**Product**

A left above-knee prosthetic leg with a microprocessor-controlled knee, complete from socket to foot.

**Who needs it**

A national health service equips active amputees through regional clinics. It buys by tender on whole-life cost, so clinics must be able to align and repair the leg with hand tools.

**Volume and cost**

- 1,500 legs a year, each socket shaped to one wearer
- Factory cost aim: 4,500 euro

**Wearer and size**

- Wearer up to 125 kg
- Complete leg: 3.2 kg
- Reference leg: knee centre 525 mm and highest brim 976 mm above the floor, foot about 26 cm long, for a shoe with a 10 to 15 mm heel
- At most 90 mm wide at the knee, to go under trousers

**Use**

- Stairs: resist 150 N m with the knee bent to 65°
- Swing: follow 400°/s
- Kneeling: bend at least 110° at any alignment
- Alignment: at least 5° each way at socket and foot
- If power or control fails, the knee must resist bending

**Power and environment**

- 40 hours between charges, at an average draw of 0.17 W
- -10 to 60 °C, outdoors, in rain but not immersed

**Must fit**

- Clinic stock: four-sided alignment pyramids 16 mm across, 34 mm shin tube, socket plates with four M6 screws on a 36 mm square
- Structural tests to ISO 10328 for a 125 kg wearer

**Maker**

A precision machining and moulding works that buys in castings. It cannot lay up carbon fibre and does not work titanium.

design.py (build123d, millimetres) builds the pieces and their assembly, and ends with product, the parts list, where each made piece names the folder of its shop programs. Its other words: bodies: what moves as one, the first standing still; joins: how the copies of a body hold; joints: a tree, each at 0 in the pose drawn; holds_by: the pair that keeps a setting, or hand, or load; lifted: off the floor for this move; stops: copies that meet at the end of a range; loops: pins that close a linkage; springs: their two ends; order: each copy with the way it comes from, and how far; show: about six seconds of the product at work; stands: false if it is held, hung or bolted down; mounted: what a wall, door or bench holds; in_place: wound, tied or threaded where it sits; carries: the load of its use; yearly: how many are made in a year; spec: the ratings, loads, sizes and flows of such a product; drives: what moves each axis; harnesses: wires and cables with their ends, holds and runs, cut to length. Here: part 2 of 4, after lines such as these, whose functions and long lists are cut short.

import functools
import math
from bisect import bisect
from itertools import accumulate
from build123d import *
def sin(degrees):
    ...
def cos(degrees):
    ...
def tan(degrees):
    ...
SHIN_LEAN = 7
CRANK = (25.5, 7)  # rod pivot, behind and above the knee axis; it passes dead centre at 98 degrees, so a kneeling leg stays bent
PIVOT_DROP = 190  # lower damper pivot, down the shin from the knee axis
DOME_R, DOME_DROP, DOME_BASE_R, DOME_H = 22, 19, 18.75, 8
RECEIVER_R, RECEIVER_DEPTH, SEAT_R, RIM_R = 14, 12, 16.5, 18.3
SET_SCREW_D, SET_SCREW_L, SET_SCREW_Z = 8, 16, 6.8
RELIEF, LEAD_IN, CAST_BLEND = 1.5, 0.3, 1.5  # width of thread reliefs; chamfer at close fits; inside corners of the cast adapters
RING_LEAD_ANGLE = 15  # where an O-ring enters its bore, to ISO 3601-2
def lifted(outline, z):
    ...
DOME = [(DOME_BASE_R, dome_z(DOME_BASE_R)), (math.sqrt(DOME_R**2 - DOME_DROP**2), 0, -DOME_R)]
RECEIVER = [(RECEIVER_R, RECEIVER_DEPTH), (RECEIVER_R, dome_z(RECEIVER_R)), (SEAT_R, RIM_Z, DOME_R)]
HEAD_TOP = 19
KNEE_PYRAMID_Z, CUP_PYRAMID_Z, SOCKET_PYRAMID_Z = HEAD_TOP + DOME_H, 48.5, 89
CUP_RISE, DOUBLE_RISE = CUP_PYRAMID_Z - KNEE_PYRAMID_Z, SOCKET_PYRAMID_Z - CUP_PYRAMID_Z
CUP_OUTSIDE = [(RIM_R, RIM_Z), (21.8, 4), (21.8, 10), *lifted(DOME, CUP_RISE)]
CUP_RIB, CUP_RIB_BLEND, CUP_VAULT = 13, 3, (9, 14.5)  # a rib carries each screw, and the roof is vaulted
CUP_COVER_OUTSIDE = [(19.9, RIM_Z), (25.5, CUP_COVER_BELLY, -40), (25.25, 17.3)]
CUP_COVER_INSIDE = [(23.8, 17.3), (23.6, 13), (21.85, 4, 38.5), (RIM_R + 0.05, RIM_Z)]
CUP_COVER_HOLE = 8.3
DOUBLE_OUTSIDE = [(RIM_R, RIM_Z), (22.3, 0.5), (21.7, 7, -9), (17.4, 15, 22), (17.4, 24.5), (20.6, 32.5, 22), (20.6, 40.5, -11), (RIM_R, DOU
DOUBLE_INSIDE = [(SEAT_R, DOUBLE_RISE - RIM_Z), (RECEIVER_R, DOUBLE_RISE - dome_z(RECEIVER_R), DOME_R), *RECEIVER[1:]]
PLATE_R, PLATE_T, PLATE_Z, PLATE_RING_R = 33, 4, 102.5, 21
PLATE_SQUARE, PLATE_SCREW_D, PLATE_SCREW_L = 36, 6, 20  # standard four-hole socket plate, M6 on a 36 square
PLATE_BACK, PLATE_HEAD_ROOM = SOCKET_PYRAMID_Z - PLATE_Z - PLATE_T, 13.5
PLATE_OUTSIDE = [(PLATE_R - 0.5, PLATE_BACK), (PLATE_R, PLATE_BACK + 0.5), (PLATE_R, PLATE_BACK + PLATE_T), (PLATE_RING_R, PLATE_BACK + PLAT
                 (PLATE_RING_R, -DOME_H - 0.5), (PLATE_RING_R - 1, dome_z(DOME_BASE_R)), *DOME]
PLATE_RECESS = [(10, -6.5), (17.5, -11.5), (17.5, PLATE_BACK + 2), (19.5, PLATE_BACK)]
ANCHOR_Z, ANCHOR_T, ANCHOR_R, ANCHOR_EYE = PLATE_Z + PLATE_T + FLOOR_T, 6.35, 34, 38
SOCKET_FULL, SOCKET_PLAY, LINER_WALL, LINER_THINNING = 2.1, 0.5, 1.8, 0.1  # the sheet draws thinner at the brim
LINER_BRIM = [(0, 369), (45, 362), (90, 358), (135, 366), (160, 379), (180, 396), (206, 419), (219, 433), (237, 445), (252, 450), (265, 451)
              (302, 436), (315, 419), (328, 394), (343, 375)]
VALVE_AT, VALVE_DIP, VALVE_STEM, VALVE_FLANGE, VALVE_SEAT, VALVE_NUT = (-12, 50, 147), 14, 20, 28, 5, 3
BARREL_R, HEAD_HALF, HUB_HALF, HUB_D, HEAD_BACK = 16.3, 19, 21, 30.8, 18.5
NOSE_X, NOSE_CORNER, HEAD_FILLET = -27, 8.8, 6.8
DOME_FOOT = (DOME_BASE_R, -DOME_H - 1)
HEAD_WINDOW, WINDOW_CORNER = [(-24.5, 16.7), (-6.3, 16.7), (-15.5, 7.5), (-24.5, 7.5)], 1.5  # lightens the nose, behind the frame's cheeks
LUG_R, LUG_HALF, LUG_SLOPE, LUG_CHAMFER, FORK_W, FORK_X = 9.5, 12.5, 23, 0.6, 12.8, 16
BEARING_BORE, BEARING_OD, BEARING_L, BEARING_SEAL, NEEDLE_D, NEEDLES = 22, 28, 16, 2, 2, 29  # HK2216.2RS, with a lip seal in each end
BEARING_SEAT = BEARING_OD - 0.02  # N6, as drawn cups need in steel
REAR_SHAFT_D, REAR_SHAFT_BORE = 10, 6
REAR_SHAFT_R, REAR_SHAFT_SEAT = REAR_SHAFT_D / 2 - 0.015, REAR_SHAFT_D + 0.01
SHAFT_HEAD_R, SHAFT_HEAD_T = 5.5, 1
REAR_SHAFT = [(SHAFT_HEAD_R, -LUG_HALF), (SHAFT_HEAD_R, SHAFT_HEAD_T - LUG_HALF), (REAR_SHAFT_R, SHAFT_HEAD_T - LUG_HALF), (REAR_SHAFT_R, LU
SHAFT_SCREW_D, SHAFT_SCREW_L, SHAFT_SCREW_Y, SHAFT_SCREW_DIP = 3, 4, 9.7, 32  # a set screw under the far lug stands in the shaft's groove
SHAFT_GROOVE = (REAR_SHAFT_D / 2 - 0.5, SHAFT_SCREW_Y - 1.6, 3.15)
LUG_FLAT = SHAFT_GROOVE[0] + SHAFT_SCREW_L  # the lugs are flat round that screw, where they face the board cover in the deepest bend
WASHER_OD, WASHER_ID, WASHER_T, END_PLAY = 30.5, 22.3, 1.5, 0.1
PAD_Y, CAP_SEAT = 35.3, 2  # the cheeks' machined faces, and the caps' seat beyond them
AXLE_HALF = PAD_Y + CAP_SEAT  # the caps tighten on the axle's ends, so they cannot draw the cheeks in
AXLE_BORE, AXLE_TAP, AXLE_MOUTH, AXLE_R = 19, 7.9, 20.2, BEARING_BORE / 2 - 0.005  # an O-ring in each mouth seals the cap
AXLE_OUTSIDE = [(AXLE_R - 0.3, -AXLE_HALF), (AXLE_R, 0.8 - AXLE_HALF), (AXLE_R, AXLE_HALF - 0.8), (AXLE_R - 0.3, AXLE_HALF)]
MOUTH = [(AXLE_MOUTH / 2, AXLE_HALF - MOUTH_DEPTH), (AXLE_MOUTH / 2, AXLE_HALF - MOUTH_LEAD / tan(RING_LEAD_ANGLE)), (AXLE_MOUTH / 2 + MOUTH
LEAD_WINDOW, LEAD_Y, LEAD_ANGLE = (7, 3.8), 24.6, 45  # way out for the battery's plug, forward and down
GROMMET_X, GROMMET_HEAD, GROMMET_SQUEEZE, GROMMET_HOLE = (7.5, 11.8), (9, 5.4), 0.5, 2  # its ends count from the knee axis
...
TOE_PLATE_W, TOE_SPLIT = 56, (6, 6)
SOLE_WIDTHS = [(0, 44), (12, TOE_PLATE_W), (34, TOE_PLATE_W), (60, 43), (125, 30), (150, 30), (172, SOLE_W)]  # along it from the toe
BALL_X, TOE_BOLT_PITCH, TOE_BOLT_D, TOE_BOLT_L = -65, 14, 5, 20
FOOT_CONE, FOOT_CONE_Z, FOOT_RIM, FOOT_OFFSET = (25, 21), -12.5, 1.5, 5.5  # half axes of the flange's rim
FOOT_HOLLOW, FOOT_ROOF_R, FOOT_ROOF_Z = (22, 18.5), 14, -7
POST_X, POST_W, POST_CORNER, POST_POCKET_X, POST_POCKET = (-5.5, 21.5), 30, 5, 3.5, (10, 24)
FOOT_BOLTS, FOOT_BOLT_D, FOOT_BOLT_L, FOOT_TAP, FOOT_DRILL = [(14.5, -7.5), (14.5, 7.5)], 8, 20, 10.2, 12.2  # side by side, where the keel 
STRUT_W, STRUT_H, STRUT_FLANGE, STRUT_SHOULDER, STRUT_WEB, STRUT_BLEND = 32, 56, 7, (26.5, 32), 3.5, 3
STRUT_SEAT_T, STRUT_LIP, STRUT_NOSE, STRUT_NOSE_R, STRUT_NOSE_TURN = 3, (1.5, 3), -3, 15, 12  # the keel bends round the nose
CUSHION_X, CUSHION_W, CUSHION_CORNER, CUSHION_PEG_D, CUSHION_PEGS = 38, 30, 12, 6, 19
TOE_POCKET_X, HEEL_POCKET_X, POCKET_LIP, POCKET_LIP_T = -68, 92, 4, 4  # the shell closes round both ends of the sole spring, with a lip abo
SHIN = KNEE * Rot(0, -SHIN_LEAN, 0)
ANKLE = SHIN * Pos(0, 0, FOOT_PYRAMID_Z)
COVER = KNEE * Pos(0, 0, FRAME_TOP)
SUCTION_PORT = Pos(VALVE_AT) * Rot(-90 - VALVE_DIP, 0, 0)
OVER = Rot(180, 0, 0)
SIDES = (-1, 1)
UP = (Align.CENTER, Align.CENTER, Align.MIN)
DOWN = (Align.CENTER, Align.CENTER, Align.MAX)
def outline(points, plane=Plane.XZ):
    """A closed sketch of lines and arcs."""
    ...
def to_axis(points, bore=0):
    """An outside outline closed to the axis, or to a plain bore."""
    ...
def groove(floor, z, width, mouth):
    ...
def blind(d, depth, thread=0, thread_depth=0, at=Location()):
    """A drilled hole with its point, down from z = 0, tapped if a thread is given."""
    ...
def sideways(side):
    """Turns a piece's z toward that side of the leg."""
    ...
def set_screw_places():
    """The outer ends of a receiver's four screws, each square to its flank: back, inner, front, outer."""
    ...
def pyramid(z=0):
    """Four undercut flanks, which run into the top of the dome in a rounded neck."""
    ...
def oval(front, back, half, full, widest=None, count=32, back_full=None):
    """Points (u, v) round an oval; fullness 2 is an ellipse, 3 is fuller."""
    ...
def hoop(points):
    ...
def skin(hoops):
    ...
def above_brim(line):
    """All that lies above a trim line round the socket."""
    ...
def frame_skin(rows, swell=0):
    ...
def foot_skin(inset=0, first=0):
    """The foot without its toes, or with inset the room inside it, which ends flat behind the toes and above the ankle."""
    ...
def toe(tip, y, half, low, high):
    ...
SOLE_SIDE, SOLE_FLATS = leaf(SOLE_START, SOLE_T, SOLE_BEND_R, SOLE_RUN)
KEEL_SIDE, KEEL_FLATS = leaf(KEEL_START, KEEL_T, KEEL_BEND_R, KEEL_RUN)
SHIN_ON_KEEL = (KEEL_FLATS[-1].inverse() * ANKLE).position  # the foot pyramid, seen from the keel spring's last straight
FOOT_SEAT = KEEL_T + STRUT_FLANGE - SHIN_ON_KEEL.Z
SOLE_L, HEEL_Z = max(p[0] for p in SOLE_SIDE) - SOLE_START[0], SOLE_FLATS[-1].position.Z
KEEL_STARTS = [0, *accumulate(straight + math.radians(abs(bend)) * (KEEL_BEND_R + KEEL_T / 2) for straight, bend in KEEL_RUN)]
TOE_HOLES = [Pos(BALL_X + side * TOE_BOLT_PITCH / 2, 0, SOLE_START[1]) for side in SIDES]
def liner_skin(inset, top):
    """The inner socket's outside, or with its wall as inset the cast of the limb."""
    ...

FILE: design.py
def make_inner_socket():
    """Soft sheet, drawn hot over a cast of the limb. It gives at the windows and the brim, and lifts out once the valve is unscrewed."""
    with BuildPart() as liner:
        add(liner_skin(0, 456))
        add(liner_skin(LINER_WALL, 458), mode=Mode.SUBTRACT)
        add(above_brim(LINER_BRIM), mode=Mode.SUBTRACT)
        with Locations(SUCTION_PORT):
            Cylinder(VALVE_STEM / 2 + 0.25, 20, mode=Mode.SUBTRACT)
    return liner.part


# ---- Knee frame

def teardrop(grow=0):
    """Outline of an axle flange; its tab tapers forward over the stop pin."""
    tip = (STOP_X - (TAB_R + grow) * sin(TAB_TAPER), (TAB_R + grow) * cos(TAB_TAPER))
    root = tip[1] - tip[0] * tan(TAB_TAPER)
    with BuildSketch() as drop:
        Circle(FLANGE_R + grow)
        add(outline([(0, -root), (0, root), tip, (tip[0], -tip[1], -TAB_R - grow)], Plane.XY))
        fillet(drop.vertices().filter_by_position(Axis.X, -FLANGE_R - grow, -1), TAB_BLEND)
    return drop.sketch


def frame_opening():
    """Side view of all that is open above and behind the frame."""
    rim = lambda x: (x * cos(SHIN_LEAN) + FRAME_TOP * sin(SHIN_LEAN), FRAME_TOP * cos(SHIN_LEAN) - x * sin(SHIN_LEAN))
    start, end = rim(-math.sqrt(CHEEK_R**2 - FRAME_TOP**2)), (CHEEK_R * cos(CHEEK_END), CHEEK_R * sin(CHEEK_END))
    with BuildSketch(Plane.XZ) as opening:
        with BuildLine():
            ThreePointArc(start, (0, CHEEK_R), end)
            Spline(end, *FRAME_BACK_EDGE, tangents=((sin(CHEEK_END), -cos(CHEEK_END)), (1, 0)))
            Polyline(FRAME_BACK_EDGE[-1], (60, 40), (-60, 40), rim(-60), start)
        make_face()
    return opening.sketch


@functools.cache
def frame_room():
    """The room inside the frame, round the pivot bosses, the board's rib, and the rib that ends in the angle sensor's seat."""
    with BuildPart() as room:
        add(frame_skin(FRAME_ROOM))
        for side in SIDES:
            with BuildSketch(Plane.XZ.offset(side * PIVOT_BOSS_Y)):
                with Locations((0, -PIVOT_DROP - 10)):
                    SlotCenterToCenter(20, PIVOT_BOSS_D, rotation=90)
            extrude(amount=side * 15, mode=Mode.SUBTRACT)
            extrude(outline([(side * y, z) for y, z in PIVOT_PAD], Plane.YZ), 60, both=True, mode=Mode.SUBTRACT)
        with Locations((BOARD_X - SPACER_L - 10, 0, -25)):
            Box(20, RIB_W, 110, mode=Mode.SUBTRACT)
        with BuildSketch(Plane.XZ.offset(CHEEK_Y - HALL_RIB[1])):
            with Locations((0, HALL_Z + HALL_SIZE[2] / 2)):
                Rectangle(HALL_RIB[0], PIVOT_DROP + HALL_Z, align=(Align.CENTER, Align.MAX))
        extrude(amount=2 * HALL_RIB[1], mode=Mode.SUBTRACT)
        with Locations(HALL_SEAT):
            Box(*[size + 2 * gap for size, gap in zip(HALL_SIZE, (0.2, BOND, BOND))])
    return room.part


def frame_outside(pad=PAD_Y):
    with BuildPart() as outside:
        add(frame_skin(FRAME_ROWS, CHEEK_SWELL))
        extrude(Plane.XZ * teardrop(0.3), pad, both=True)
        extrude(frame_opening(), 40, both=True, mode=Mode.SUBTRACT)
    return outside.part


BOARD_HOLES = [Pos(BOARD_X - SPACER_L, 0, z) * Rot(0, 90, 0) for z in BOARD_SCREWS]
COVER_HOLE = SHIN.inverse() * COVER * Pos(COVER_SCREW_X, 0, 0)


def make_knee_frame():
    with BuildPart() as frame:
        add(frame_outside())
        add(frame_room(), mode=Mode.SUBTRACT)
        with BuildSketch(Plane.XZ):
            Circle(SPIGOT_D / 2)
            with Locations((STOP_X, 0)):
                Circle(STOP_PIN_D / 2 + 0.015)
            with Locations((0, -PIVOT_DROP)):
                Circle(PIVOT_THREAD / 2)
        extrude(amount=40, both=True, mode=Mode.SUBTRACT)
        with Locations(*[Pos(0, side * PIVOT_SEAT_Y, -PIVOT_DROP) * sideways(side) for side in SIDES]):
            Cylinder(PIVOT_SEAT_D / 2, 5, align=UP, mode=Mode.SUBTRACT)
        with Locations((0, 0, CLAMP_TOP + 1.5)):
            Cylinder(CLAMP_SPIGOT_D / 2, 30, align=DOWN, mode=Mode.SUBTRACT)
        add([blind(1.6, RIB_DRILL, SMALL_SCREW_D, RIB_TAP, at) for at in BOARD_HOLES], mode=Mode.SUBTRACT)
        add(blind(1.6, SMALL_DRILL, SMALL_SCREW_D, SMALL_TAP, COVER_HOLE), mode=Mode.SUBTRACT)
    return frame.part


# ---- Foot shell

def shell_rim(inset, z):
    rim = FOOT_ROWS[-1]
    return [(x, y, SHELL_TOP + z) for x, y in oval(rim[0] + inset, rim[2] - inset, rim[5] - inset, INSTEP_FULL, back_full=rim[7])]


@functools.cache
def foot_outside():
    with BuildPart() as foot:
        add(foot_skin())
        for row in TOES:
            add(toe(*row))
    return foot.part


def sole_pocket(x, floor, way):
    """The rubber round one end of the sole spring: the toe slides in under its lip, and the heel snaps in."""
    plan = Pos(SOLE_START[0], 0, floor - 1) * sole_plan(SOLE_L)
    with BuildPart() as rubber:
        with Locations((x, 0, floor - 1)):
            Box(60, 120, SOLE_T + POCKET_LIP_T + 1, align=(way, Align.CENTER, Align.MIN))
        extrude(plan, SOLE_T + 1, mode=Mode.SUBTRACT)
        with BuildSketch(Plane(Pos(SOLE_START[0] + SOLE_L / 2, 0, floor + SOLE_T))):
            RectangleRounded(SOLE_L - 2 * POCKET_LIP, SOLE_W - 2 * POCKET_LIP, 13)
        extrude(amount=POCKET_LIP_T, taper=-30, mode=Mode.SUBTRACT)
    return rubber.part


@functools.cache
def foot_room():
    """The room in the shell, with flat seats for the sole spring under ball and heel, pockets for its ends, and a collar for the cap."""
    with BuildPart() as room:
        add(foot_skin(SHELL_WALL, 0.9))
        with Locations(SOLE_FLATS[0], SOLE_FLATS[-1] * Pos(100, 0, 0)):
            Box(140, 120, 20, align=DOWN, mode=Mode.SUBTRACT)
        add([sole_pocket(TOE_POCKET_X, SOLE_START[1], Align.MAX), sole_pocket(HEEL_POCKET_X, HEEL_Z, Align.MIN)], mode=Mode.SUBTRACT)
        extrude(Face(hoop(shell_rim(-10, 1)), [hoop(shell_rim(SHELL_COLLAR, 1))]), SHELL_CAP_LIP + 1, (0, 0, -1), mode=Mode.SUBTRACT)
    return room.part


def make_foot_shell():
    with BuildPart() as shell:
        add(foot_outside())
        add(foot_room(), mode=Mode.SUBTRACT)
    return shell.part


def make_shell_cap():
    with BuildPart() as cap:
        add(skin([shell_rim(0, 0), shell_rim(0.15, SHELL_CAP_T)]))
        add(skin([shell_rim(SHELL_COLLAR - 0.45, -SHELL_CAP_LIP), shell_rim(SHELL_COLLAR - 0.55, 0)]))  # the lip stretches the shell's collar
        add(skin([shell_rim(SHELL_COLLAR + 0.8, -SHELL_CAP_LIP), shell_rim(SHELL_COLLAR + 0.9, 0)]), mode=Mode.SUBTRACT)
        with BuildSketch(Plane.XY.offset(SHELL_TOP)):
            with Locations((OPENING_X, 0)):
                SlotOverall(*OPENING)
        extrude(amount=SHELL_CAP_T, taper=-3, mode=Mode.SUBTRACT)
    return cap.part


# ---- Foot

def strip(widths):
    return outline([(x, side * wide / 2) for side in SIDES for x, wide in widths[::-side]], Plane.XY)


def sole_plan(length):
    """The sole spring from above, from its toe end: a wide split toe, a waist and a round heel."""
    with BuildSketch() as plan:
        add(strip([*SOLE_WIDTHS, (length, SOLE_W)]))
        fillet(plan.vertices().sort_by(Axis.X)[:-2], 8)
        fillet(plan.vertices().sort_by(Axis.X)[-2:], 18)
        SlotOverall(2 * TOE_SPLIT[1], TOE_SPLIT[0], mode=Mode.SUBTRACT)
    return plan.sketch


def keel_plan():
    """The keel in the flat, from its toe end."""
    with BuildSketch() as plan:
        add(strip([(KEEL_STARTS[k] + x, wide) for k, x, wide in KEEL_WIDTHS]))
        fillet([*plan.vertices().sort_by(Axis.X)[:2], *plan.vertices().sort_by(Axis.X)[-4:]], 7)
    return plan.sketch


def make_sole_spring():
    with BuildPart() as spring:
        extrude(outline(SOLE_SIDE), TOE_PLATE_W, both=True)
        extrude(Pos(SOLE_START[0], 0) * sole_plan(SOLE_L), 40, mode=Mode.INTERSECT)
        with Locations(*[at * OVER for at in TOE_HOLES]):
            CounterSinkHole(TOE_BOLT_D / 2 + 0.25, 1.12 * TOE_BOLT_D, SOLE_T, 90)
    return spring.part


KEEL_HOLES = [KEEL_FLATS[-1] * Pos(SHIN_ON_KEEL.X + x, y, 0) for x, y in FOOT_BOLTS]


def make_keel_spring():
    slope = Rot(0, -(KEEL_RUN[0][1] + SHIN_LEAN) / 2, 0)
    taper = [((slope.inverse() * KEEL_FLATS[k] * Pos(x, 0, KEEL_T / 2)).position.X, wide) for k, x, wide in KEEL_WIDTHS[2:-2]]
    with BuildPart() as spring:
        extrude(outline(KEEL_SIDE), KEEL_W, both=True)
        extrude(slope * strip([(-150, taper[0][1]), *taper, (150, KEEL_W)]), 100, both=True, mode=Mode.INTERSECT)
        for k, end in ((0, 0), (2, KEEL_STARTS[-1])):
            with BuildSketch(Plane(KEEL_FLATS[k] * Pos(-KEEL_STARTS[k], 0))):
                with Locations((end, 0)):
                    Rectangle(2 * KEEL_RUN[k][0], KEEL_W + 2)
                add(keel_plan(), mode=Mode.SUBTRACT)
            extrude(amount=2 * KEEL_T, both=True, mode=Mode.SUBTRACT)
        with Locations(*TOE_HOLES):
            Cylinder(TOE_BOLT_D / 2 + 0.25, SOLE_T + KEEL_T, align=UP, mode=Mode.SUBTRACT)
        with Locations(*KEEL_HOLES):
            Cylinder(FOOT_BOLT_D / 2 + 0.3, KEEL_T, align=UP, mode=Mode.SUBTRACT)
    return spring.part


HEEL_STRUT = ANKLE * Pos(0, 0, FOOT_SEAT)
CUSHION_SEAT = Pos(CUSHION_X, 0, -STRUT_H)


def strut_section():
    """A flange for the bolts, a slanting web, and a channel for the cushion."""
    (lip, deep), half, roof = STRUT_LIP, CUSHION_W / 2, STRUT_SEAT_T - STRUT_H
    side_of_channel = [(STRUT_WEB / 2, roof), (half + lip, roof), (half + lip, -STRUT_H - deep), (half, -STRUT_H - deep), (half, -STRUT_H)]
    channel = [(CUSHION_X + side * x, z) for side in SIDES for x, z in side_of_channel[::-side]]
    front, rise = STRUT_NOSE - STRUT_NOSE_R * sin(STRUT_NOSE_TURN), STRUT_NOSE_R * (1 - cos(STRUT_NOSE_TURN))
    nose, neck, shoulder = [(front, 0), (front, rise - STRUT_FLANGE)], (STRUT_SHOULDER[0], -STRUT_FLANGE), (STRUT_SHOULDER[1], 0)
    with BuildSketch() as section:
        add(outline([*nose, (STRUT_NOSE, -STRUT_FLANGE, -STRUT_NOSE_R), neck, *channel, shoulder], Plane.XY))
        for corners, radius in (([neck, channel[0], channel[-1], shoulder], STRUT_BLEND), (nose + channel[1:-1], 0.5)):
            fillet([section.vertices().sort_by_distance(corner)[0] for corner in corners], radius)
    return section.sketch


def make_heel_strut():
    with BuildPart() as strut:
        extrude(Plane.XZ * strut_section(), STRUT_W / 2, both=True)
        with Locations(*FOOT_BOLTS):
            Cylinder(FOOT_BOLT_D / 2 + 0.3, STRUT_FLANGE, align=DOWN, mode=Mode.SUBTRACT)
        with Locations(CUSHION_SEAT), GridLocations(CUSHION_PEGS, 0, 2, 1):
            Cylinder(CUSHION_PEG_D / 2, STRUT_SEAT_T + 1, align=UP, mode=Mode.SUBTRACT)
    return strut.part


def make_heel_cushion():
    """A squat wedge of microcellular polyurethane, 0.55 g/cm3, pegged and bonded in the strut's channel. It gives 9 mm at heel strike."""
    sole = (HEEL_STRUT * CUSHION_SEAT).inverse() * Pos(0, 0, HEEL_Z + SOLE_T)
    with BuildPart() as cushion:
        with BuildSketch():
            RectangleRounded(CUSHION_W, CUSHION_W, CUSHION_CORNER)
        extrude(amount=-CUSHION_W, taper=2)
        split(bisect_by=Plane(sole), keep=Keep.TOP)
        with GridLocations(CUSHION_PEGS, 0, 2, 1):
            Cone(CUSHION_PEG_D / 2, CUSHION_PEG_D / 2 - 0.2, STRUT_SEAT_T, align=UP)
    return cushion.part


def foot_cone(top_r, top_z, rim):
    with BuildPart() as cone:
        with BuildSketch(Plane.XY.offset(top_z)):
            Circle(top_r)
        with BuildSketch(Plane(Pos(FOOT_OFFSET, 0, FOOT_CONE_Z))):
            Ellipse(*rim)
        loft(ruled=True)
        extrude(cone.faces().sort_by(Axis.Z)[0], FOOT_RIM)
    return cone.part


def foot_adapter_casting(stock=0):
    with BuildPart() as post:
        with BuildSketch(Plane(Pos(sum(POST_X) / 2, 0, FOOT_SEAT))):
            RectangleRounded(POST_X[1] - POST_X[0], POST_W, POST_CORNER)
        extrude(amount=FOOT_ROOF_Z - FOOT_SEAT, both=True)
        extrude(outline([(POST_X[0], FOOT_ROOF_Z), *[(x, FOOT_SEAT - stock) for x in POST_X], (POST_X[1], FOOT_CONE_Z), (POST_POCKET_X + 1, FOOT_ROOF_Z)]), POST_W, both=True, mode=Mode.INTERSECT)
    with BuildPart() as hollow:
        add(foot_cone(FOOT_ROOF_R, FOOT_ROOF_Z, FOOT_HOLLOW))
        split(bisect_by=Plane.YZ.offset(POST_POCKET_X), keep=Keep.BOTTOM)
    with BuildPart() as adapter:
        add(foot_cone(*DOME[0], FOOT_CONE))
        revolve(to_axis(DOME), Axis.Z)
        add(pyramid())
        add(hollow.part, mode=Mode.SUBTRACT)
        add(post.part)
        with BuildSketch(Plane(Pos(POST_POCKET_X, 0, FOOT_ROOF_Z - 1))):
            RectangleRounded(*POST_POCKET, 3)
        extrude(amount=FOOT_SEAT, mode=Mode.SUBTRACT)
    return adapter.part


def make_foot_adapter():
    with BuildPart() as adapter:
        add(foot_adapter_casting())
        with Locations(*[(x, y, FOOT_SEAT) for x, y in FOOT_BOLTS]):
            Cylinder(FOOT_BOLT_D / 2, FOOT_TAP, align=UP, mode=Mode.SUBTRACT)
            Cylinder(3.4, FOOT_DRILL, align=UP, mode=Mode.SUBTRACT)
    return adapter.part


# ---- Adapters

def rims(piece, *corners):
    """The round edges that these corners of a turned outline have left."""
    return [e for e in piece.edges().filter_by(GeomType.CIRCLE) if any(math.dist((e.radius, e.arc_center.Z), corner) < 0.01 for corner in corners)]


def cup_casting():
    with BuildPart() as cup:
        revolve(to_axis([CUP_VAULT, *RECEIVER, *CUP_OUTSIDE]), Axis.Z)
        fillet(rims(cup, RECEIVER[0]), CAST_BLEND)
        with BuildSketch() as plan:
            Circle(DOME_BASE_R + 0.05)
            for turn in (0, 90):
                Rectangle(3 * DOME_R, CUP_RIB, rotation=turn)
            fillet(plan.vertices().sort_by_distance((0, 0, 0))[:8], CUP_RIB_BLEND)
        extrude(amount=CUP_RISE + 1, both=True, mode=Mode.INTERSECT)
        add(pyramid(CUP_RISE))
    return cup.part


def make_cup_adapter():
    with BuildPart() as cup:
        add(cup_casting())
        with Locations(*set_screw_places()):
            Cylinder(SET_SCREW_D / 2, 2 * SET_SCREW_L, mode=Mode.SUBTRACT)
    return cup.part


def cup_cover_moulding():
    with BuildPart() as cover:
        revolve(outline(CUP_COVER_OUTSIDE + CUP_COVER_INSIDE), Axis.Z)
    return cover.part


def make_cup_cover():
    with BuildPart() as cover:
        add(cup_cover_moulding())
        with Locations(*set_screw_places()):
            Cylinder(CUP_COVER_HOLE / 2, 2 * SET_SCREW_L, mode=Mode.SUBTRACT)
    return cover.part


DOUBLE_SCREWS = [end * place for end in (Location(), Pos(0, 0, DOUBLE_RISE) * OVER) for place in set_screw_places()]


def make_double_adapter():
    with BuildPart() as adapter:
        revolve(outline(DOUBLE_OUTSIDE + DOUBLE_INSIDE), Axis.Z)
        with Locations(*DOUBLE_SCREWS):
            Cylinder(SET_SCREW_D / 2, 2 * SET_SCREW_L, mode=Mode.SUBTRACT)
    return adapter.part


def socket_adapter_casting():
    with BuildPart() as adapter:
        revolve(to_axis(PLATE_RECESS + PLATE_OUTSIDE), Axis.Z)
        fillet(rims(adapter, PLATE_RECESS[1], PLATE_OUTSIDE[3]), CAST_BLEND)
        add(pyramid())
    return adapter.part


def make_socket_adapter():
    with BuildPart() as adapter:
        add(socket_adapter_casting())
        with Locations((0, 0, PLATE_BACK + PLATE_T)), GridLocations(PLATE_SQUARE, PLATE_SQUARE, 2, 2):
            CounterSinkHole(PLATE_SCREW_D / 2 + 0.3, 1.12 * PLATE_SCREW_D, PLATE_T, 90)
            Cylinder(PLATE_HEAD_ROOM / 2, DOME_H, align=UP, mode=Mode.SUBTRACT)
    return adapter.part


def make_socket_anchor():
    with BuildPart() as anchor:
        Cylinder(ANCHOR_R, ANCHOR_T, align=UP)
        Hole(ANCHOR_EYE / 2)
        with Locations((0, 0, ANCHOR_T)), GridLocations(PLATE_SQUARE, PLATE_SQUARE, 2, 2):
            Hole(PLATE_SCREW_D / 2)
    return anchor.part

# ---- Knee head and axle

def head_side():
    """Side view of the head: barrel, nose with the cradle for the extension stop, and the crank lug behind."""
    crest = (CRANK[0] + LUG_R * sin(LUG_SLOPE), CRANK[1] + LUG_R * cos(LUG_SLOPE))
    on_pad = lambda angle: (STOP_X * cos(SHIN_LEAN) - STOP_PAD_D / 2 * sin(SHIN_LEAN + angle), STOP_X * sin(SHIN_LEAN) + STOP_PAD_D / 2 * cos(SHIN_LEAN + angle))
    front, back = on_pad(CRADLE_FRONT), on_pad(-CRADLE_BACK)
    with BuildSketch() as side:
        with BuildLine():
            lug = CenterArc(CRANK, LUG_R, -90, 180 - LUG_SLOPE)
            Polyline(crest, (crest[0] - (HEAD_TOP - crest[1]) / tan(LUG_SLOPE), HEAD_TOP), (NOSE_X, HEAD_TOP), (NOSE_X, CRADLE_LIP[1] + 5), CRADLE_LIP, front)
            ThreePointArc(front, on_pad(0), back)
            Polyline(back, (0, (lug @ 0).Y), lug @ 0)
        make_face()
        with Locations(Pos(*CRANK) * Rot(0, 0, -SHAFT_SCREW_DIP) * Pos(LUG_FLAT, 0)):
            Rectangle(LUG_R, 2 * LUG_R, align=(Align.MIN, Align.CENTER), mode=Mode.SUBTRACT)
        Circle(BARREL_R)
        fillet([v for v in side.vertices() if abs(math.hypot(v.X, v.Y) - BARREL_R) < 1e-3 and v.X > 0], HEAD_FILLET)
        fillet(side.vertices().sort_by_distance(front)[0], 0.8)
    return side.sketch


def head_plan(front, grow=0):
    """The head from above, with its rounded nose."""
    with BuildSketch() as plan:
        with Locations((front - grow, 0)):
            RectangleRounded(100, 2 * (HEAD_HALF + grow), NOSE_CORNER + grow, align=(Align.MIN, Align.CENTER))
    return plan.sketch


def head_casting():
    with BuildPart() as head:
        extrude(head_plan(NOSE_X), HEAD_TOP + 1)
        extrude(Pos(0, 0, CRADLE_LIP[1] + 5) * head_plan(CRADLE_LIP[0] - 0.1), -2 * HEAD_TOP)
        extrude(Plane.XZ * head_side(), HUB_HALF, both=True, mode=Mode.INTERSECT)
        with BuildSketch(Plane.XZ) as window:
            Polygon(*HEAD_WINDOW, align=None)
            fillet(window.vertices(), WINDOW_CORNER)
        extrude(amount=HUB_HALF, both=True, mode=Mode.SUBTRACT)
        Cylinder(HUB_D / 2, 2 * HUB_HALF, rotation=(90, 0, 0))
        with Locations(*[(HEAD_BACK, side * (LUG_HALF + 5), 0) for side in SIDES]):
            Box(30, 10, 60, align=(Align.MIN, Align.CENTER, Align.CENTER), mode=Mode.SUBTRACT)
        with Locations((FORK_X, 0, 0)):
            Box(30, FORK_W, 60, align=(Align.MIN, Align.CENTER, Align.CENTER), mode=Mode.SUBTRACT)
        revolve(to_axis(lifted([DOME_FOOT, *DOME], KNEE_PYRAMID_Z)), Axis.Z)
        add(pyramid(KNEE_PYRAMID_Z))
    return head.part


SHAFT_SCREW = Pos(CRANK[0], SHAFT_SCREW_Y, CRANK[1]) * Rot(0, 90 + SHAFT_SCREW_DIP, 0)


def make_knee_head():
    with BuildPart() as head:
        add(head_casting())
        Cylinder(BEARING_SEAT / 2, 2 * HUB_HALF, rotation=(90, 0, 0), mode=Mode.SUBTRACT)
        chamfer(head.edges().filter_by(GeomType.CIRCLE).filter_by(lambda e: abs(e.radius - BEARING_SEAT / 2) < 1e-3), LEAD_IN)
        with Locations(Pos(CRANK[0], -LUG_HALF, CRANK[1]) * sideways(-1)):
            CounterBoreHole(REAR_SHAFT_SEAT / 2, SHAFT_HEAD_R + 0.1, SHAFT_HEAD_T, LUG_HALF)
        with Locations(Pos(CRANK[0], LUG_HALF, CRANK[1]) * sideways(1)):
            CounterSinkHole(REAR_SHAFT_SEAT / 2, REAR_SHAFT_SEAT / 2 + LUG_CHAMFER, LUG_HALF, 90)
        with Locations(SHAFT_SCREW):
            Cylinder(SHAFT_SCREW_D / 2, LUG_R + 1, align=UP, mode=Mode.SUBTRACT)
    return head.part


def make_rear_shaft():
    with BuildPart() as shaft:
        revolve(to_axis(REAR_SHAFT, REAR_SHAFT_BORE), Axis.Z)
        revolve(groove(*SHAFT_GROOVE, REAR_SHAFT_D), Axis.Z, mode=Mode.SUBTRACT)
    return shaft.part


def make_thrust_washer():
    with BuildPart() as washer:
        Cylinder(WASHER_OD / 2, WASHER_T, align=UP)
        Hole(WASHER_ID / 2)
    return washer.part


def make_knee_axle():
    with BuildPart() as axle:
        revolve(to_axis(AXLE_OUTSIDE, AXLE_BORE), Axis.Z)
        with Locations((0, 0, -AXLE_HALF), (0, 0, AXLE_HALF)):
            Cylinder(CAP_THREAD / 2, 2 * AXLE_TAP, mode=Mode.SUBTRACT)
        for end in (Location(), OVER):
            revolve(end * to_axis(MOUTH), Axis.Z, mode=Mode.SUBTRACT)
        with BuildSketch(Plane.YZ):
            with Locations((0, LEAD_Y)):
                SlotOverall(*LEAD_WINDOW)
        extrude(amount=BEARING_BORE, mode=Mode.SUBTRACT)
    return axle.part


def make_lead_grommet():
    """It is slit to go round the battery's lead, bedded in silicone, and drawn from inside into the axle's window, which squeezes it shut."""
    inner, outer = GROMMET_X
    with BuildPart() as grommet:
        with BuildSketch(Plane.YZ.offset(inner)):
            SlotOverall(*GROMMET_HEAD)
        extrude(amount=outer - inner, taper=2)
        Cylinder(AXLE_BORE / 2 - BOND, AXLE_BORE, mode=Mode.INTERSECT)
        with BuildSketch(Plane.YZ.offset(inner)):
            SlotOverall(*[size + GROMMET_SQUEEZE for size in LEAD_WINDOW])
        extrude(amount=outer - inner, taper=2)
        Cylinder(GROMMET_HOLE / 2, 3 * outer, rotation=(0, 90, 0), mode=Mode.SUBTRACT)
    return grommet.part


def make_axle_flange():
    with BuildPart() as flange:
        extrude(teardrop(), FLANGE_T)
        chamfer(flange.edges().group_by(Axis.Z)[-1], FLANGE_EDGE)
        Cylinder(SPIGOT_D / 2 - SPIGOT_PLAY, SPIGOT_L, align=DOWN)
        chamfer(flange.edges().group_by(Axis.Z)[0], LEAD_IN)
        with Locations((0, 0, FLANGE_T)):
            CounterBoreHole(FLANGE_BORE / 2, CAP_R + 0.15, FLANGE_T - CAP_FLOOR)
        with Locations((STOP_X, 0, 0)):
            Cylinder(STOP_PIN_D / 2 + 0.15, STOP_SEAT_DEPTH, align=UP, mode=Mode.SUBTRACT)
        with Locations(Rot(0, 0, 180 - LEAD_ANGLE) * Pos(SPIGOT_D / 2, 0, -SPIGOT_L)):
            Box(12, *LEAD_WINDOW, align=UP, mode=Mode.SUBTRACT)
    return flange.part


def make_axis_cap():
    with BuildPart() as cap:
        revolve(to_axis(CAP_OUTSIDE), Axis.Z)
        revolve(groove(*CAP_RELIEF, CAP_THREAD), Axis.Z, mode=Mode.SUBTRACT)
        with GridLocations(CAP_PINS, 0, 2, 1):  # for a pin spanner
            Cylinder(CAP_PIN_D / 2, CAP_T, align=UP, mode=Mode.SUBTRACT)
    return cap.part


def sleeve(outside, inside, length):
    with BuildPart() as ring:
        Cylinder(outside / 2, length, align=UP)
        Hole(inside / 2)
    return ring.part


def make_stop_pin():
    with BuildPart() as pin:
        revolve(to_axis(STOP_PIN, STOP_PIN_BORE), Axis.Z)
    return pin.part


def make_extension_pad():
    return sleeve(STOP_PAD_D, STOP_PAD_BORE, STOP_PAD_L)


def make_pivot_pin():
    with BuildPart() as pin:
        revolve(to_axis(PIVOT_PIN, PIN_THREAD), Axis.Z)
    return pin.part


def make_pivot_cap():
    with BuildPart() as cap:
        revolve(to_axis(PIVOT_POCKET + PIVOT_CAP), Axis.Z)
        revolve(groove(*PIVOT_RELIEF, PIVOT_THREAD), Axis.Z, mode=Mode.SUBTRACT)
        with Locations((0, 0, PIVOT_CAP[-1][1])):
            Cylinder(PIVOT_KEY / 2 + 0.05, PIVOT_KEY_DEPTH + 1, align=DOWN, mode=Mode.SUBTRACT)
        with BuildSketch(Plane.XY.offset(PIVOT_CAP[-1][1])):
            RegularPolygon(PIVOT_KEY / 2, 6, major_radius=False)
        extrude(amount=-PIVOT_KEY_DEPTH, mode=Mode.SUBTRACT)
    return cap.part


# ---- Covers

def cover_crown(wall=0):
    """The top cover's crown, or with wall the room under it."""
    share = 1 - wall / COVER_H
    return skin([[(x, y, z * share - 0.01 * wall) for x, y in oval(COVER_FRONT + inset + wall, 40, COVER_HALF - inset - wall, FRAME_ROWS[-1][4], -2)] for z, inset in COVER_STEPS])


def cover_well(grow, start, end):
    """The well for the sockets, which widens upward."""
    with BuildPart() as well:
        with BuildSketch(Plane.XY.offset(start)):
            with Locations((WELL_X, 0)):
                SlotOverall(WELL_L + 2 * grow, WELL_W + 2 * grow, rotation=90)
        extrude(amount=end - start, taper=-2)
    return well.part


def cover_holes():
    with BuildSketch() as holes:
        with Locations((WELL_X, PORT_Y), (WELL_X, -PORT_Y)):
            Circle(PORT_D / 2 + 0.1)
        with Locations((COVER_SCREW_X, 0)):
            Circle(SMALL_SCREW_D / 2 + 0.2)
    return holes.sketch


def cover_outside():
    with BuildPart() as outside:
        add(cover_crown())
        with BuildSketch():
            add(head_plan(NOSE_X, COVER_GAP))
            with Locations((COVER_END + 50, 0)):
                Rectangle(100, 100)
        extrude(amount=COVER_H + 1, taper=-2, mode=Mode.SUBTRACT)
        add(cover_well(0, WELL_FLOOR, COVER_H + 1), mode=Mode.SUBTRACT)
    return outside.part


def make_top_cover():
    with BuildPart() as cover:
        add(cover_outside())
        add(cover_crown(COVER_WALL), mode=Mode.SUBTRACT)
        add(cover_well(WELL_WALL, 0, COVER_H - 1))
        add(cover_well(0, WELL_FLOOR, COVER_H + 1), mode=Mode.SUBTRACT)
        extrude(cover_holes(), WELL_FLOOR, mode=Mode.SUBTRACT)
        with Locations((*STRAP_PEG, COVER_H)):
            Cylinder(STRAP_PEG_D / 2 - 0.04, COVER_WALL + 0.5, align=DOWN, mode=Mode.SUBTRACT)
        with Locations(*[(COVER_PEG[0], side * COVER_PEG[1], COVER_H - 1) for side in SIDES]):  # pegs that find the frame's wall
            Cone(0.9, 1.1, 7, align=DOWN)
    return cover.part


def make_port_cap():
    with BuildPart() as cap:
        with BuildSketch(Plane.XY.offset(COVER_H)):
            with Locations((WELL_X, 0)):
                SlotOverall(WELL_L + 2 * PORT_CAP_LAP, WELL_W + 2 * PORT_CAP_LAP, rotation=90)
            with Locations(Pos(WELL_X, -PORT_Y) * Rot(0, 0, PORT_TAB_TURN) * Pos(PORT_TAB_L / 2, 0)):
                SlotCenterToCenter(PORT_TAB_L, PORT_TAB)
            SlotArc(Edge.make_three_point_arc((WELL_X, PORT_Y), STRAP_KNEE, STRAP_PEG), STRAP_W)
        extrude(amount=PORT_CAP_T)
        peg, under = STRAP_PEG_D / 2, -COVER_WALL - 0.2
        with Locations((*STRAP_PEG, COVER_H)):
            add(Solid.revolve(to_axis([(peg - 0.2, under - 1.8), (peg + STRAP_BARB, under - 0.3), (peg, under), (peg, 0)]).face(), 360, Axis.Z))
        add(cover_well(0.15, COVER_H - PORT_CAP_SKIRT, COVER_H))
        with BuildSketch(Plane.XY.offset(COVER_H - PORT_CAP_SKIRT)):
            with Locations((WELL_X, 0)):
                SlotOverall(WELL_L - 1.4, WELL_W - 1.4, rotation=90)
        extrude(amount=PORT_CAP_SKIRT, taper=2, mode=Mode.SUBTRACT)
    return cap.part


def hood(wall=0):
    """The servo cover's outside, or with wall the room in it; it widens toward its open front."""
    (back, bottom), (_, knee), (crest, top) = HOOD_PROFILE
    half, front, draft = HOOD_HALF - wall, HOOD_FRONT - wall, tan(HOOD_DRAFT)
    rise = (back - front) * draft
    with BuildPart() as shape:
        extrude(outline([(front, bottom - wall - (back - front) * tan(3)), (back - wall, bottom - wall), (back - wall, knee), (crest - wall + 0.2 * wall, top - wall), (front, top - wall + rise)]), 20, both=True)
        extrude(outline([(front, -half - rise), (back, -half), (back, half), (front, half + rise)], Plane.XY), top + 1, mode=Mode.INTERSECT)
        fillet([e for e in shape.edges() if abs(e.center().Y) > half - 1 and e.center().X > front + 1 and e.center().Z > bottom + 1]
               + [shape.edges().filter_by(Axis.Y).sort_by(Axis.Z)[-2]], HOOD_CORNER - wall)
    return shape.part


def hood_cutouts():
    """The notch round the cylinder, and the slots for the two screws."""
    x, z = HOOD_SCREW[0] + HOOD_SLOT_R * sin(SHUT_OFF), HOOD_SCREW[1]
    half = HOOD_SLOT_R * cos(SHUT_OFF)
    mouth = half + x * tan(SHUT_OFF)
    with BuildPart() as cutouts:
        with Locations((0, 0, HOOD_PROFILE[-1][1] - HOOD_CORNER - 1)):
            Cylinder(NECK_R + 0.3, 10, align=UP)
        extrude(outline([(0, z - mouth), (x, z - half), (x, z + half, -HOOD_SLOT_R), (0, z + mouth)]), 20, both=True)
    return cutouts.part


def make_servo_cover():
    with BuildPart() as cover:
        add(hood())
        add(hood(HOOD_WALL), mode=Mode.SUBTRACT)
        add(hood_cutouts(), mode=Mode.SUBTRACT)
    return cover.part


# ---- Damper

def cylinder_section():
    """The extruded section: a round front, and the valve block behind."""
    with BuildSketch() as section:
        Rectangle(BODY_BACK, 2 * BODY_R, align=(Align.MIN, Align.CENTER))
        fillet(section.vertices().group_by(Axis.X)[-1], BODY_CORNER)
        Circle(BODY_R)
    return section.sketch


TRUNNION_SIDE = [(BODY_BACK + 8, BLOCK_BOTTOM), (TRUNNION_R + 7, BLOCK_BOTTOM), (TRUNNION_R, BLOCK_BOTTOM - 7, -7), (TRUNNION_R, 0), (0, -TRUNNION_R, TRUNNION_R),
                 (-TRUNNION_R, 0, TRUNNION_R), (-TRUNNION_R, BLOCK_BOTTOM - 7), (-TRUNNION_R - 7, BLOCK_BOTTOM, -7), (-BODY_R - 8, BLOCK_BOTTOM)]
MAIN_BORES = [(GLAND_ROOM, CHAMBER_BOTTOM - GLAND_L - 0.5), (LOWER_SEAT_D, CHAMBER_BOTTOM - GLAND_FLANGE), (BORE_D, CHAMBER_BOTTOM), (UPPER_SEAT_D, UPPER_SEAT_Z), (ENTRY_D, ENTRY_Z)]
GALLERIES = [(GALLERY_X, side * GALLERY_Y) for side in SIDES]
HOOD_HOLES = [Pos(HOOD_SCREW[0], side * BODY_R, HOOD_SCREW[1]) * sideways(side) for side in SIDES]
FILL_HOLE, SPILL_HOLE = (Pos(BODY_BACK, y, z) * Rot(0, 90, 0) for y, z in ((FILL_Y, FILL_Z), (0, SPILL_Z)))
PROBE_HOLE = Pos(PROBE_AT[0], -BODY_R, PROBE_AT[1]) * sideways(-1)
OIL_HOLES = [Pos(BODY_BACK, y, z) * Rot(0, 90, 0) for _, y in GALLERIES for z in OIL_PORTS]
SPOOL_PINS = [Pos(GALLERY_X - (SPOOL_D + SPOOL_PIN_D) / 2 - SPOOL_PIN_GAP, side * BODY_R, (COLLAR_Z + SPOOL_TOP) / 2) * sideways(side) for side in SIDES]


def make_cylinder():
    with BuildPart() as cylinder:
        extrude(Pos(0, 0, -TRUNNION_R - 1) * cylinder_section(), BODY_TOP + TRUNNION_R + 1)
        extrude(outline([*TRUNNION_SIDE, (-BODY_R - 8, -20), (BODY_BACK + 8, -20)]), BODY_R, both=True, mode=Mode.SUBTRACT)
        with BuildSketch(Plane.XY.offset(BLOCK_TOP)):  # room for the motors
            Rectangle(3 * BODY_BACK, 4 * BODY_R)
            Circle(NECK_R, mode=Mode.SUBTRACT)
        extrude(amount=BODY_TOP - BLOCK_TOP, mode=Mode.SUBTRACT)
        for d, floor in [(TAIL_ROOM, -TRUNNION_R), *MAIN_BORES, (TOP_THREAD, BODY_TOP - TOP_THREAD_L - 2)]:
            with Locations((0, 0, floor)):
                Cylinder(d / 2, BODY_TOP - floor, align=UP, mode=Mode.SUBTRACT)
        with Locations((0, 0, CIRCLIP_Z)):
            Cylinder(CIRCLIP_GROOVE / 2, CIRCLIP_SLOT, align=UP, mode=Mode.SUBTRACT)
        with Locations(*[Pos(0, side * BODY_R, 0) * sideways(side) for side in SIDES]):
            CounterBoreHole(PIN_VENT / 2, PIN_SEAT_D / 2, BODY_R - PIN_FLOOR, BODY_R)
        # Two galleries, each with a throttle above and a check valve below, join the ends of the bore
        for d, floor in ((GALLERY_D, GALLERY_END), (CHECK_D, CHECK_Z), (SPOOL_D, SPOOL_BORE_END)):
            add([blind(d, BLOCK_TOP - floor, at=Pos(x, y, BLOCK_TOP)) for x, y in GALLERIES], mode=Mode.SUBTRACT)
        with Locations(*[(x, y, SPOOL_ROOM_Z) for x, y in GALLERIES]):
            Cylinder(SPOOL_ROOM_D / 2, BLOCK_TOP - SPOOL_ROOM_Z, align=UP, mode=Mode.SUBTRACT)
            Cone(SPOOL_D / 2 - SPOOL_LEAD, SPOOL_D / 2 + SPOOL_LEAD, 2 * SPOOL_LEAD / tan(SPOOL_LEAD_ANGLE), align=DOWN, mode=Mode.SUBTRACT)
        for d, depth in ((OIL_D, OIL_PORT_L), (PLUG_D, PLUG_L)):
            add([blind(d, depth, at=at) for at in OIL_HOLES], mode=Mode.SUBTRACT)
        add([blind(SPOOL_PIN_SEAT, SPOOL_PIN_HOLE, at=at) for at in SPOOL_PINS], mode=Mode.SUBTRACT)
        # The fill hole joins the reservoir's neck to the extension gallery between throttle and check valve, where the pressure is always low
        add(blind(RESERVOIR_NECK, RESERVOIR_NECK_TOP - BLOCK_BOTTOM, at=Pos(GALLERY_X, 0, BLOCK_BOTTOM) * OVER), mode=Mode.SUBTRACT)
        with Locations((GALLERY_X, 0, BLOCK_BOTTOM)):
            Cylinder(RESERVOIR_D / 2, RESERVOIR_TOP - BLOCK_BOTTOM, align=UP, mode=Mode.SUBTRACT)
            Cylinder((RESERVOIR_THREAD - RESERVOIR_PITCH) / 2, VENT_PLUG_L + 4, align=UP, mode=Mode.SUBTRACT)
            Cylinder(RESERVOIR_THREAD / 2, VENT_PLUG_L + 2, align=UP, mode=Mode.SUBTRACT)
            Cylinder(VENT_SEAT_D / 2, VENT_HEAD_T, align=DOWN, mode=Mode.SUBTRACT)
        add(blind(FILL_DRILL, FILL_DEPTH, FILL_D, FILL_TAP, FILL_HOLE), mode=Mode.SUBTRACT)
        add([blind(SPILL_D, SPILL_L, at=SPILL_HOLE), blind(PROBE_D + 2 * BOND, PROBE_WELL, at=PROBE_HOLE)], mode=Mode.SUBTRACT)
        for (x, z, bore, wide), inward in zip((*RING_LEADS, FLOAT_LEAD), (OVER, OVER, OVER, Location())):
            with Locations(Pos(x, 0, z) * inward):
                Cone(bore / 2 + wide, bore / 2 - wide, 2 * wide / tan(RING_LEAD_ANGLE), align=UP, mode=Mode.SUBTRACT)
        add([blind(2.5, MOTOR_PLATE_DRILL, MOTOR_PLATE_SCREW_D, MOTOR_PLATE_TAP, Pos(x, 0, BLOCK_TOP)) for x in MOTOR_PLATE_SCREWS], mode=Mode.SUBTRACT)
        add([blind(1.6, SMALL_DRILL, SMALL_SCREW_D, SMALL_TAP, at) for at in HOOD_HOLES], mode=Mode.SUBTRACT)
    return cylinder.part


def end_cap_outside(d, collar):
    step = [(d / 2, ENTRY_Z - CHAMBER_TOP), (collar / 2, ENTRY_Z - CHAMBER_TOP)] if collar else []
    rim = (collar or d) / 2
    return [(d / 2 - 0.15, 0), (d / 2, 0.3), *step, (rim, GLAND_FLANGE - 0.3), (rim - 0.2, GLAND_FLANGE),
            (GLAND_BOSS_R, GLAND_FLANGE), (GLAND_BOSS_R, GLAND_L - 0.5), (GLAND_BOSS_R - 0.5, GLAND_L)]


def end_cap(ring_groove, d, collar):
    with BuildPart() as cap:
        revolve(outline(end_cap_outside(d, collar) + GLAND_INSIDE), Axis.Z)
        revolve(groove(*ring_groove, d), Axis.Z, mode=Mode.SUBTRACT)
    return cap.part


def make_upper_end_cap():
    return end_cap(*UPPER_END_CAP)


def make_lower_end_cap():
    return end_cap(*LOWER_END_CAP)


def make_seal_retainer():
    return sleeve(RETAINER_D, RETAINER_BORE, RETAINER_T)


RELIEF_SEATS = [(Pos(-RELIEF_VALVE_X, 0, 0) * OVER, *STANCE_RELIEF), (Pos(RELIEF_VALVE_X, 0, PISTON_L), *KNEELING_RELIEF)]


def make_piston():
    with BuildPart() as piston:
        revolve(to_axis(PISTON_OUTSIDE, PISTON_HOLE), Axis.Z)
        revolve(groove(*PISTON_GROOVE, BORE_D), Axis.Z, mode=Mode.SUBTRACT)
        for at, d, depth in RELIEF_SEATS:
            add([blind(d, depth, at=at), blind(RELIEF_VALVE_HOLE, PISTON_L, at=at)], mode=Mode.SUBTRACT)
    return piston.part


def make_piston_rod():
    with BuildPart() as rod:
        revolve(to_axis(ROD_OUTSIDE), Axis.Z)
        for cut in (ROD_RELIEF, CLIP_GROOVE):
            revolve(groove(*cut, ROD_D), Axis.Z, mode=Mode.SUBTRACT)
    return rod.part


def make_tail_rod():
    with BuildPart() as rod:
        revolve(to_axis(TAIL_OUTSIDE), Axis.Z)
        add(blind(ROD_THREAD - ROD_PITCH, TAIL_DRILL, ROD_THREAD, TAIL_TAP, Pos(0, 0, PISTON_Z)), mode=Mode.SUBTRACT)
    return rod.part


def eye_side():
    with BuildSketch() as side:
        Circle(EYE_R)
        Rectangle(EYE_NECK, EYE_SHANK, align=(Align.CENTER, Align.MAX))
        fillet(side.vertices().filter_by_position(Axis.Y, -EYE_R, -1), EYE_BLEND)
    return side.sketch


def make_rod_eye():
    with BuildPart() as eye:
        extrude(Plane.XZ * eye_side(), EYE_W / 2, both=True)
        Cylinder(EYE_BORE / 2, EYE_W, rotation=(90, 0, 0), mode=Mode.SUBTRACT)
        Cylinder(ROD_THREAD / 2, EYE_SHANK, align=DOWN, mode=Mode.SUBTRACT)
    return eye.part


def make_spring_seat():
    return sleeve(SPRING_SEAT_D, SPRING_SEAT_HOLE, SPRING_SEAT_T)


def make_extension_spring():  # shot-peened, with ground ends; drawn as the room that its coils fill
    return sleeve(SPRING_OD, SPRING_OD - 2 * SPRING_WIRE, SPRING_L)


def make_spring_cap():
    with BuildPart() as cap:
        revolve(outline(SPRING_CAP_OUTSIDE + SPRING_CAP_INSIDE), Axis.Z)
        revolve(groove(*SPRING_CAP_RELIEF, TOP_THREAD), Axis.Z, mode=Mode.SUBTRACT)
        revolve(groove(*WIPER_GROOVE, 1), Axis.Z, mode=Mode.SUBTRACT)
        with Locations((0, 0, TOP_FLATS_Z)), PolarLocations(TOP_FLATS / 2 + 2, 6, 30):  # spanner flats
            Box(4, 30, 20, align=UP, mode=Mode.SUBTRACT)
    return cap.part


def collar_relief():
    """The collar is cut back along this path; its two flats meet the stop pin at the ends of the valve's turn."""
    r = SPOOL_D / 2
    spare = math.degrees(math.acos(r / COLLAR_R) - math.acos((r + SPOOL_PIN_GAP) / COLLAR_R))
    a, b = 180 - spare, 180 - VALVE_TURN + spare
    on_flat = lambda angle, run: (r * cos(angle) - run * sin(angle), r * sin(angle) + run * cos(angle))
    return [on_flat(a, SPOOL_D), on_flat(a, 0), (*on_flat(b, 0), r), on_flat(b, -SPOOL_D)]


def meter_floor(turn):
    """The floor of a metering slit: an arc that starts at the spool's skin and sinks toward the window at turn."""
    end, offset = turn - METER_END, SPOOL_D / 2 - METER_FLOOR_R
    on_floor = lambda angle: (offset * cos(end) + METER_FLOOR_R * cos(end + angle), offset * sin(end) + METER_FLOOR_R * sin(end + angle))
    return [on_floor(0), (*on_floor(METER_SWEEP), -METER_FLOOR_R)]


def meter_slit(turn):
    """What the slitting saw takes on its way along that floor."""
    (start, deep), end = meter_floor(turn), turn - METER_END
    way = end + METER_SWEEP
    with BuildSketch(Plane.XY.offset(SPOOL_PORT_Z)) as slit:
        add(outline([start, deep, (SPOOL_D * cos(way), SPOOL_D * sin(way)), (SPOOL_D * cos(end), SPOOL_D * sin(end))], Plane.XY))
        with Locations((deep[0] + METER_SAW / 2 * cos(way), deep[1] + METER_SAW / 2 * sin(way))):
            Circle(METER_SAW / 2)
    return slit.sketch

def make_valve_spool():
    with BuildPart() as spool:
        revolve(to_axis(SPOOL_OUTSIDE), Axis.Z)
        for cut in (SPOOL_GROOVE, SPOOL_NECK):
            revolve(groove(*cut, SPOOL_D), Axis.Z, mode=Mode.SUBTRACT)
        add(blind(SPOOL_HOLLOW_D, SPOOL_HOLLOW - SPOOL_OUTSIDE[0][1], at=Pos(0, 0, SPOOL_OUTSIDE[0][1]) * OVER), mode=Mode.SUBTRACT)
        extrude(outline([*collar_relief(), (0, 12), (-12, 0)], Plane.XY.offset(COLLAR_Z)), SPOOL_TOP - COLLAR_Z, (0, 0, 1), mode=Mode.SUBTRACT)
        with Locations((0, 0, SPOOL_PORT_Z)):
            Cylinder(SPOOL_PORT / 2, 2 * SPOOL_D, rotation=(0, 90, 0), mode=Mode.SUBTRACT)
        for turn in (0, 180):
            extrude(meter_slit(turn), METER_W / 2, both=True, mode=Mode.SUBTRACT)
        with Locations((0, (MOTOR_FLAT - MOTOR_SHAFT) / 2, SPOOL_SLOT_Z)):  # takes the motor's D shaft by its flat
            Box(10, SPOOL_SLOT_W, 5, align=UP, mode=Mode.SUBTRACT)
    return spool.part


def make_reservoir_jet():
    with BuildPart() as jet:
        revolve(to_axis(JET_OUTSIDE, JET_BORE), Axis.Z)
    return jet.part


def make_reservoir_piston():
    with BuildPart() as piston:
        revolve(to_axis(FLOAT_OUTSIDE), Axis.Z)
        revolve(groove(*FLOAT_GROOVE, RESERVOIR_D), Axis.Z, mode=Mode.SUBTRACT)
        add(blind(2.5, STEM_DRILL, STEM_THREAD, STEM_TAP, Pos(0, 0, STEM_END) * OVER), mode=Mode.SUBTRACT)
    return piston.part


def make_reservoir_spring():  # drawn as the room that its coils fill
    return sleeve(FLOAT_SPRING_OD, FLOAT_SPRING_OD - 2 * FLOAT_SPRING_WIRE, FLOAT_SPRING_L)


def make_vent_plug():
    with BuildPart() as plug:
        revolve(to_axis(VENT_PLUG, VENT_KEY + 0.1), Axis.Z)
        revolve(groove(*VENT_RELIEF, RESERVOIR_THREAD), Axis.Z, mode=Mode.SUBTRACT)
        with BuildSketch():
            RegularPolygon(VENT_KEY / 2, 6, major_radius=False)
        extrude(amount=VENT_PLUG_L, both=True, mode=Mode.SUBTRACT)
    return plug.part


def motor_plate_plan():
    with BuildSketch() as plan:
        with Locations((MOTOR_PLATE_FRONT, 0)):
            Rectangle(BODY_BACK - 0.5 - MOTOR_PLATE_FRONT, 2 * MOTOR_PLATE_HALF, align=(Align.MIN, Align.CENTER))
        fillet(plan.vertices().group_by(Axis.X)[-1], 3)
        Circle(BODY_R + 0.3, mode=Mode.SUBTRACT)
    return plan.sketch


MOTOR_SCREWS = [(x + way * MOTOR_APART / 2, y) for x, y in GALLERIES for way in SIDES]


def make_motor_plate():
    with BuildPart() as plate:
        extrude(motor_plate_plan(), MOTOR_PLATE_T)
        with Locations(*GALLERIES):
            Hole(MOTOR_BOSS / 2 + 0.05)
        with Locations(*[(x, 0) for x in MOTOR_PLATE_SCREWS]):
            Hole(MOTOR_PLATE_SCREW_D / 2 + 0.15)
        with Locations(*[Pos(x, y) * OVER for x, y in MOTOR_SCREWS]):
            CounterBoreHole(MOTOR_SCREW_D / 2 + 0.15, MOTOR_SCREW_ROOM / 2, MOTOR_SCREW_SINK)
    return plate.part


# ---- Shin

def clamp_plan():
    """The clamp's section through its ears."""
    with BuildSketch() as plan:
        Circle(CLAMP_R)
        Rectangle(EAR_X, 2 * EAR_HALF, align=(Align.MIN, Align.CENTER))
        fillet(plan.vertices().filter_by_position(Axis.X, 1, CLAMP_R), EAR_BLEND)
        fillet(plan.vertices().group_by(Axis.X)[-1], EAR_CORNER)
    return plan.sketch


DRAIN = Pos(-TUBE_PLUG_D / 2 - DRAIN_L + 1, 0, DRAIN_Z) * Rot(0, -90, 0)


def make_tube_clamp():
    with BuildPart() as clamp:
        revolve(to_axis(CLAMP_OUTSIDE), Axis.Z)
        extrude(Pos(0, 0, EAR_Z[0]) * clamp_plan(), EAR_Z[1] - EAR_Z[0])
        revolve(to_axis(CLAMP_INSIDE), Axis.Z, mode=Mode.SUBTRACT)
        with BuildSketch(Plane.XZ):  # the slit runs out as the saw leaves it
            with Locations((SLIT_ROOT + SLIT_SAW / 2, SLIT_END - 30)):
                SlotCenterToCenter(60, SLIT_SAW, rotation=90)
        extrude(amount=SLIT_W / 2, both=True, mode=Mode.SUBTRACT)
        with Locations(*[Pos(PINCH_X, PINCH_SEAT, z) * sideways(-1) for z in PINCH_Z]):
            Cylinder(PINCH_ROOM / 2, 20, align=UP, mode=Mode.SUBTRACT)
            Cylinder(PINCH_D / 2 + 0.25, -PINCH_SEAT, align=DOWN, mode=Mode.SUBTRACT)
            Cylinder(PINCH_D / 2, 30, align=DOWN, mode=Mode.SUBTRACT)
        for ring in CLAMP_RINGS:
            revolve(groove(*ring, EAR_X), Axis.Z, mode=Mode.SUBTRACT)
        add(blind(DRAIN_D, DRAIN_L, at=DRAIN), mode=Mode.SUBTRACT)
    return clamp.part


def make_tube_plug():
    """A soft cup with a neck that closes round the sensor lead, above any water that stands on it."""
    rim, roof, neck = TUBE_PLUG_D / 2, TUBE_PLUG_H - TUBE_PLUG_WALL, TUBE_PLUG_HOLE / 2 + TUBE_PLUG_WALL
    with BuildPart() as plug:
        revolve(to_axis([(rim - TUBE_PLUG_WALL - 1, roof), (rim - TUBE_PLUG_WALL, roof - 1, 1), (rim - TUBE_PLUG_WALL + 0.1, 0), (rim + 0.25, 0), (rim + 0.15, TUBE_PLUG_H - 0.6),
                         (rim - 0.3, TUBE_PLUG_H), (neck + 1, TUBE_PLUG_H), (neck, TUBE_PLUG_H + 1, 1), (neck - 0.3, TUBE_PLUG_H + TUBE_PLUG_NECK)], TUBE_PLUG_HOLE), Axis.Z)
    return plug.part


def make_shin_tube():
    with BuildPart() as tube:
        revolve(to_axis(TUBE_OUTSIDE, TUBE_BORE), Axis.Z)
    return tube.part


def make_ankle_receiver():
    with BuildPart() as receiver:
        revolve(to_axis([(RECEIVER_R, ANKLE_ROOM), *RECEIVER[1:], *ANKLE_OUTSIDE, (ANKLE_BORE / 2, ANKLE_TOP), (ANKLE_BORE / 2, ANKLE_FLOOR)], WEEP_D), Axis.Z)
        with BuildSketch(Plane.XZ):
            with Locations((WAIST_R, WAIST[0])):
                RectangleRounded(TUBE_D, WAIST[1] - WAIST[0], WAIST_BLEND, align=Align.MIN)
        revolve(axis=Axis.Z, mode=Mode.SUBTRACT)
        revolve(groove(*ANKLE_RING, TUBE_D), Axis.Z, mode=Mode.SUBTRACT)
        for recess in (BELT_RECESS, SPIGOT_RECESS):
            revolve(groove(*recess, 1), Axis.Z, mode=Mode.SUBTRACT)
        with Locations((0, 0, GAUGE_HOLE_Z)):  # the leads go in at the sides, where walking does not strain the wall
            Cylinder(GAUGE_HOLE / 2, TUBE_D, rotation=(90, 0, 0), mode=Mode.SUBTRACT)
        with Locations((0, 0, WAIST[0])):
            Cylinder(POCKET_DRAIN / 2, 2 * TUBE_D, rotation=(90, 0, 0), mode=Mode.SUBTRACT)
        with Locations(*set_screw_places()):
            Cylinder(SET_SCREW_D / 2, 2 * SET_SCREW_L, mode=Mode.SUBTRACT)
        add([blind(1.6, SMALL_DRILL, SMALL_SCREW_D, SMALL_TAP, Pos(0, side * GAUGE_BOARD_SCREWS / 2, ANKLE_TOP)) for side in SIDES], mode=Mode.SUBTRACT)
    return receiver.part


def make_gauge_sleeve():
    with BuildPart() as cover:
        revolve(outline(SLEEVE_OUTSIDE + SLEEVE_INSIDE), Axis.Z)
        revolve(groove(*SLEEVE_RING, TUBE_D), Axis.Z, mode=Mode.SUBTRACT)
        revolve(groove(*SLEEVE_GROOVE, 1), Axis.Z, mode=Mode.SUBTRACT)
    return cover.part


# ---- Boards

def make_main_board():
    with BuildPart() as board:
        with BuildSketch():
            with Locations((0, BOARD_TOP)):
                RectangleRounded(BOARD_W, BOARD_L, BOARD_CORNER, align=(Align.CENTER, Align.MAX))
            with Locations(*[(0, z) for z in BOARD_SCREWS]):
                Circle(SMALL_SCREW_D / 2 + 0.1, mode=Mode.SUBTRACT)
        extrude(amount=BOARD_T)
    return board.part


def lid_tray(wall=0):
    """The board cover before it is trimmed to the frame's wall, or with wall the room in it."""
    top, bottom = BOARD_TOP + 0.5 + LID_WALL - wall, BOARD_TOP - BOARD_L - 0.5 - LID_WALL + wall
    deep = 20
    flare = deep * tan(3)
    with BuildPart() as tray:
        with BuildSketch(Plane.XZ) as side:
            with Locations((-wall, 0)):
                Polygon((LID_X, top), (LID_X - deep, top + flare), (LID_X - deep, bottom - flare), (LID_X, bottom), align=None)
                for relief in LID_RELIEFS:
                    Polygon(*relief, (LID_X, relief[-1][1]), align=None, mode=Mode.SUBTRACT)
            corners = side.vertices().filter_by_position(Axis.X, BOARD_X, LID_X).sort_by(Axis.Y)
            fillet([corners[0], corners[-1]], 1.5 * LID_WALL - wall)
        extrude(amount=2 * CHEEK_Y, both=True)
    return tray.part


def lid_wells(wall=0):
    """The wells for the two screws, or with wall their bosses, which bear on the board."""
    floor = BOARD_X + BOARD_T + (0 if wall else LID_FLOOR)
    with BuildPart() as wells:
        with BuildSketch(Plane.YZ.offset(floor)):
            with Locations(*[(0, z) for z in BOARD_SCREWS]):
                Circle(LID_WELL / 2 + wall)
        extrude(amount=LID_X - floor, taper=-1)
    return wells.part
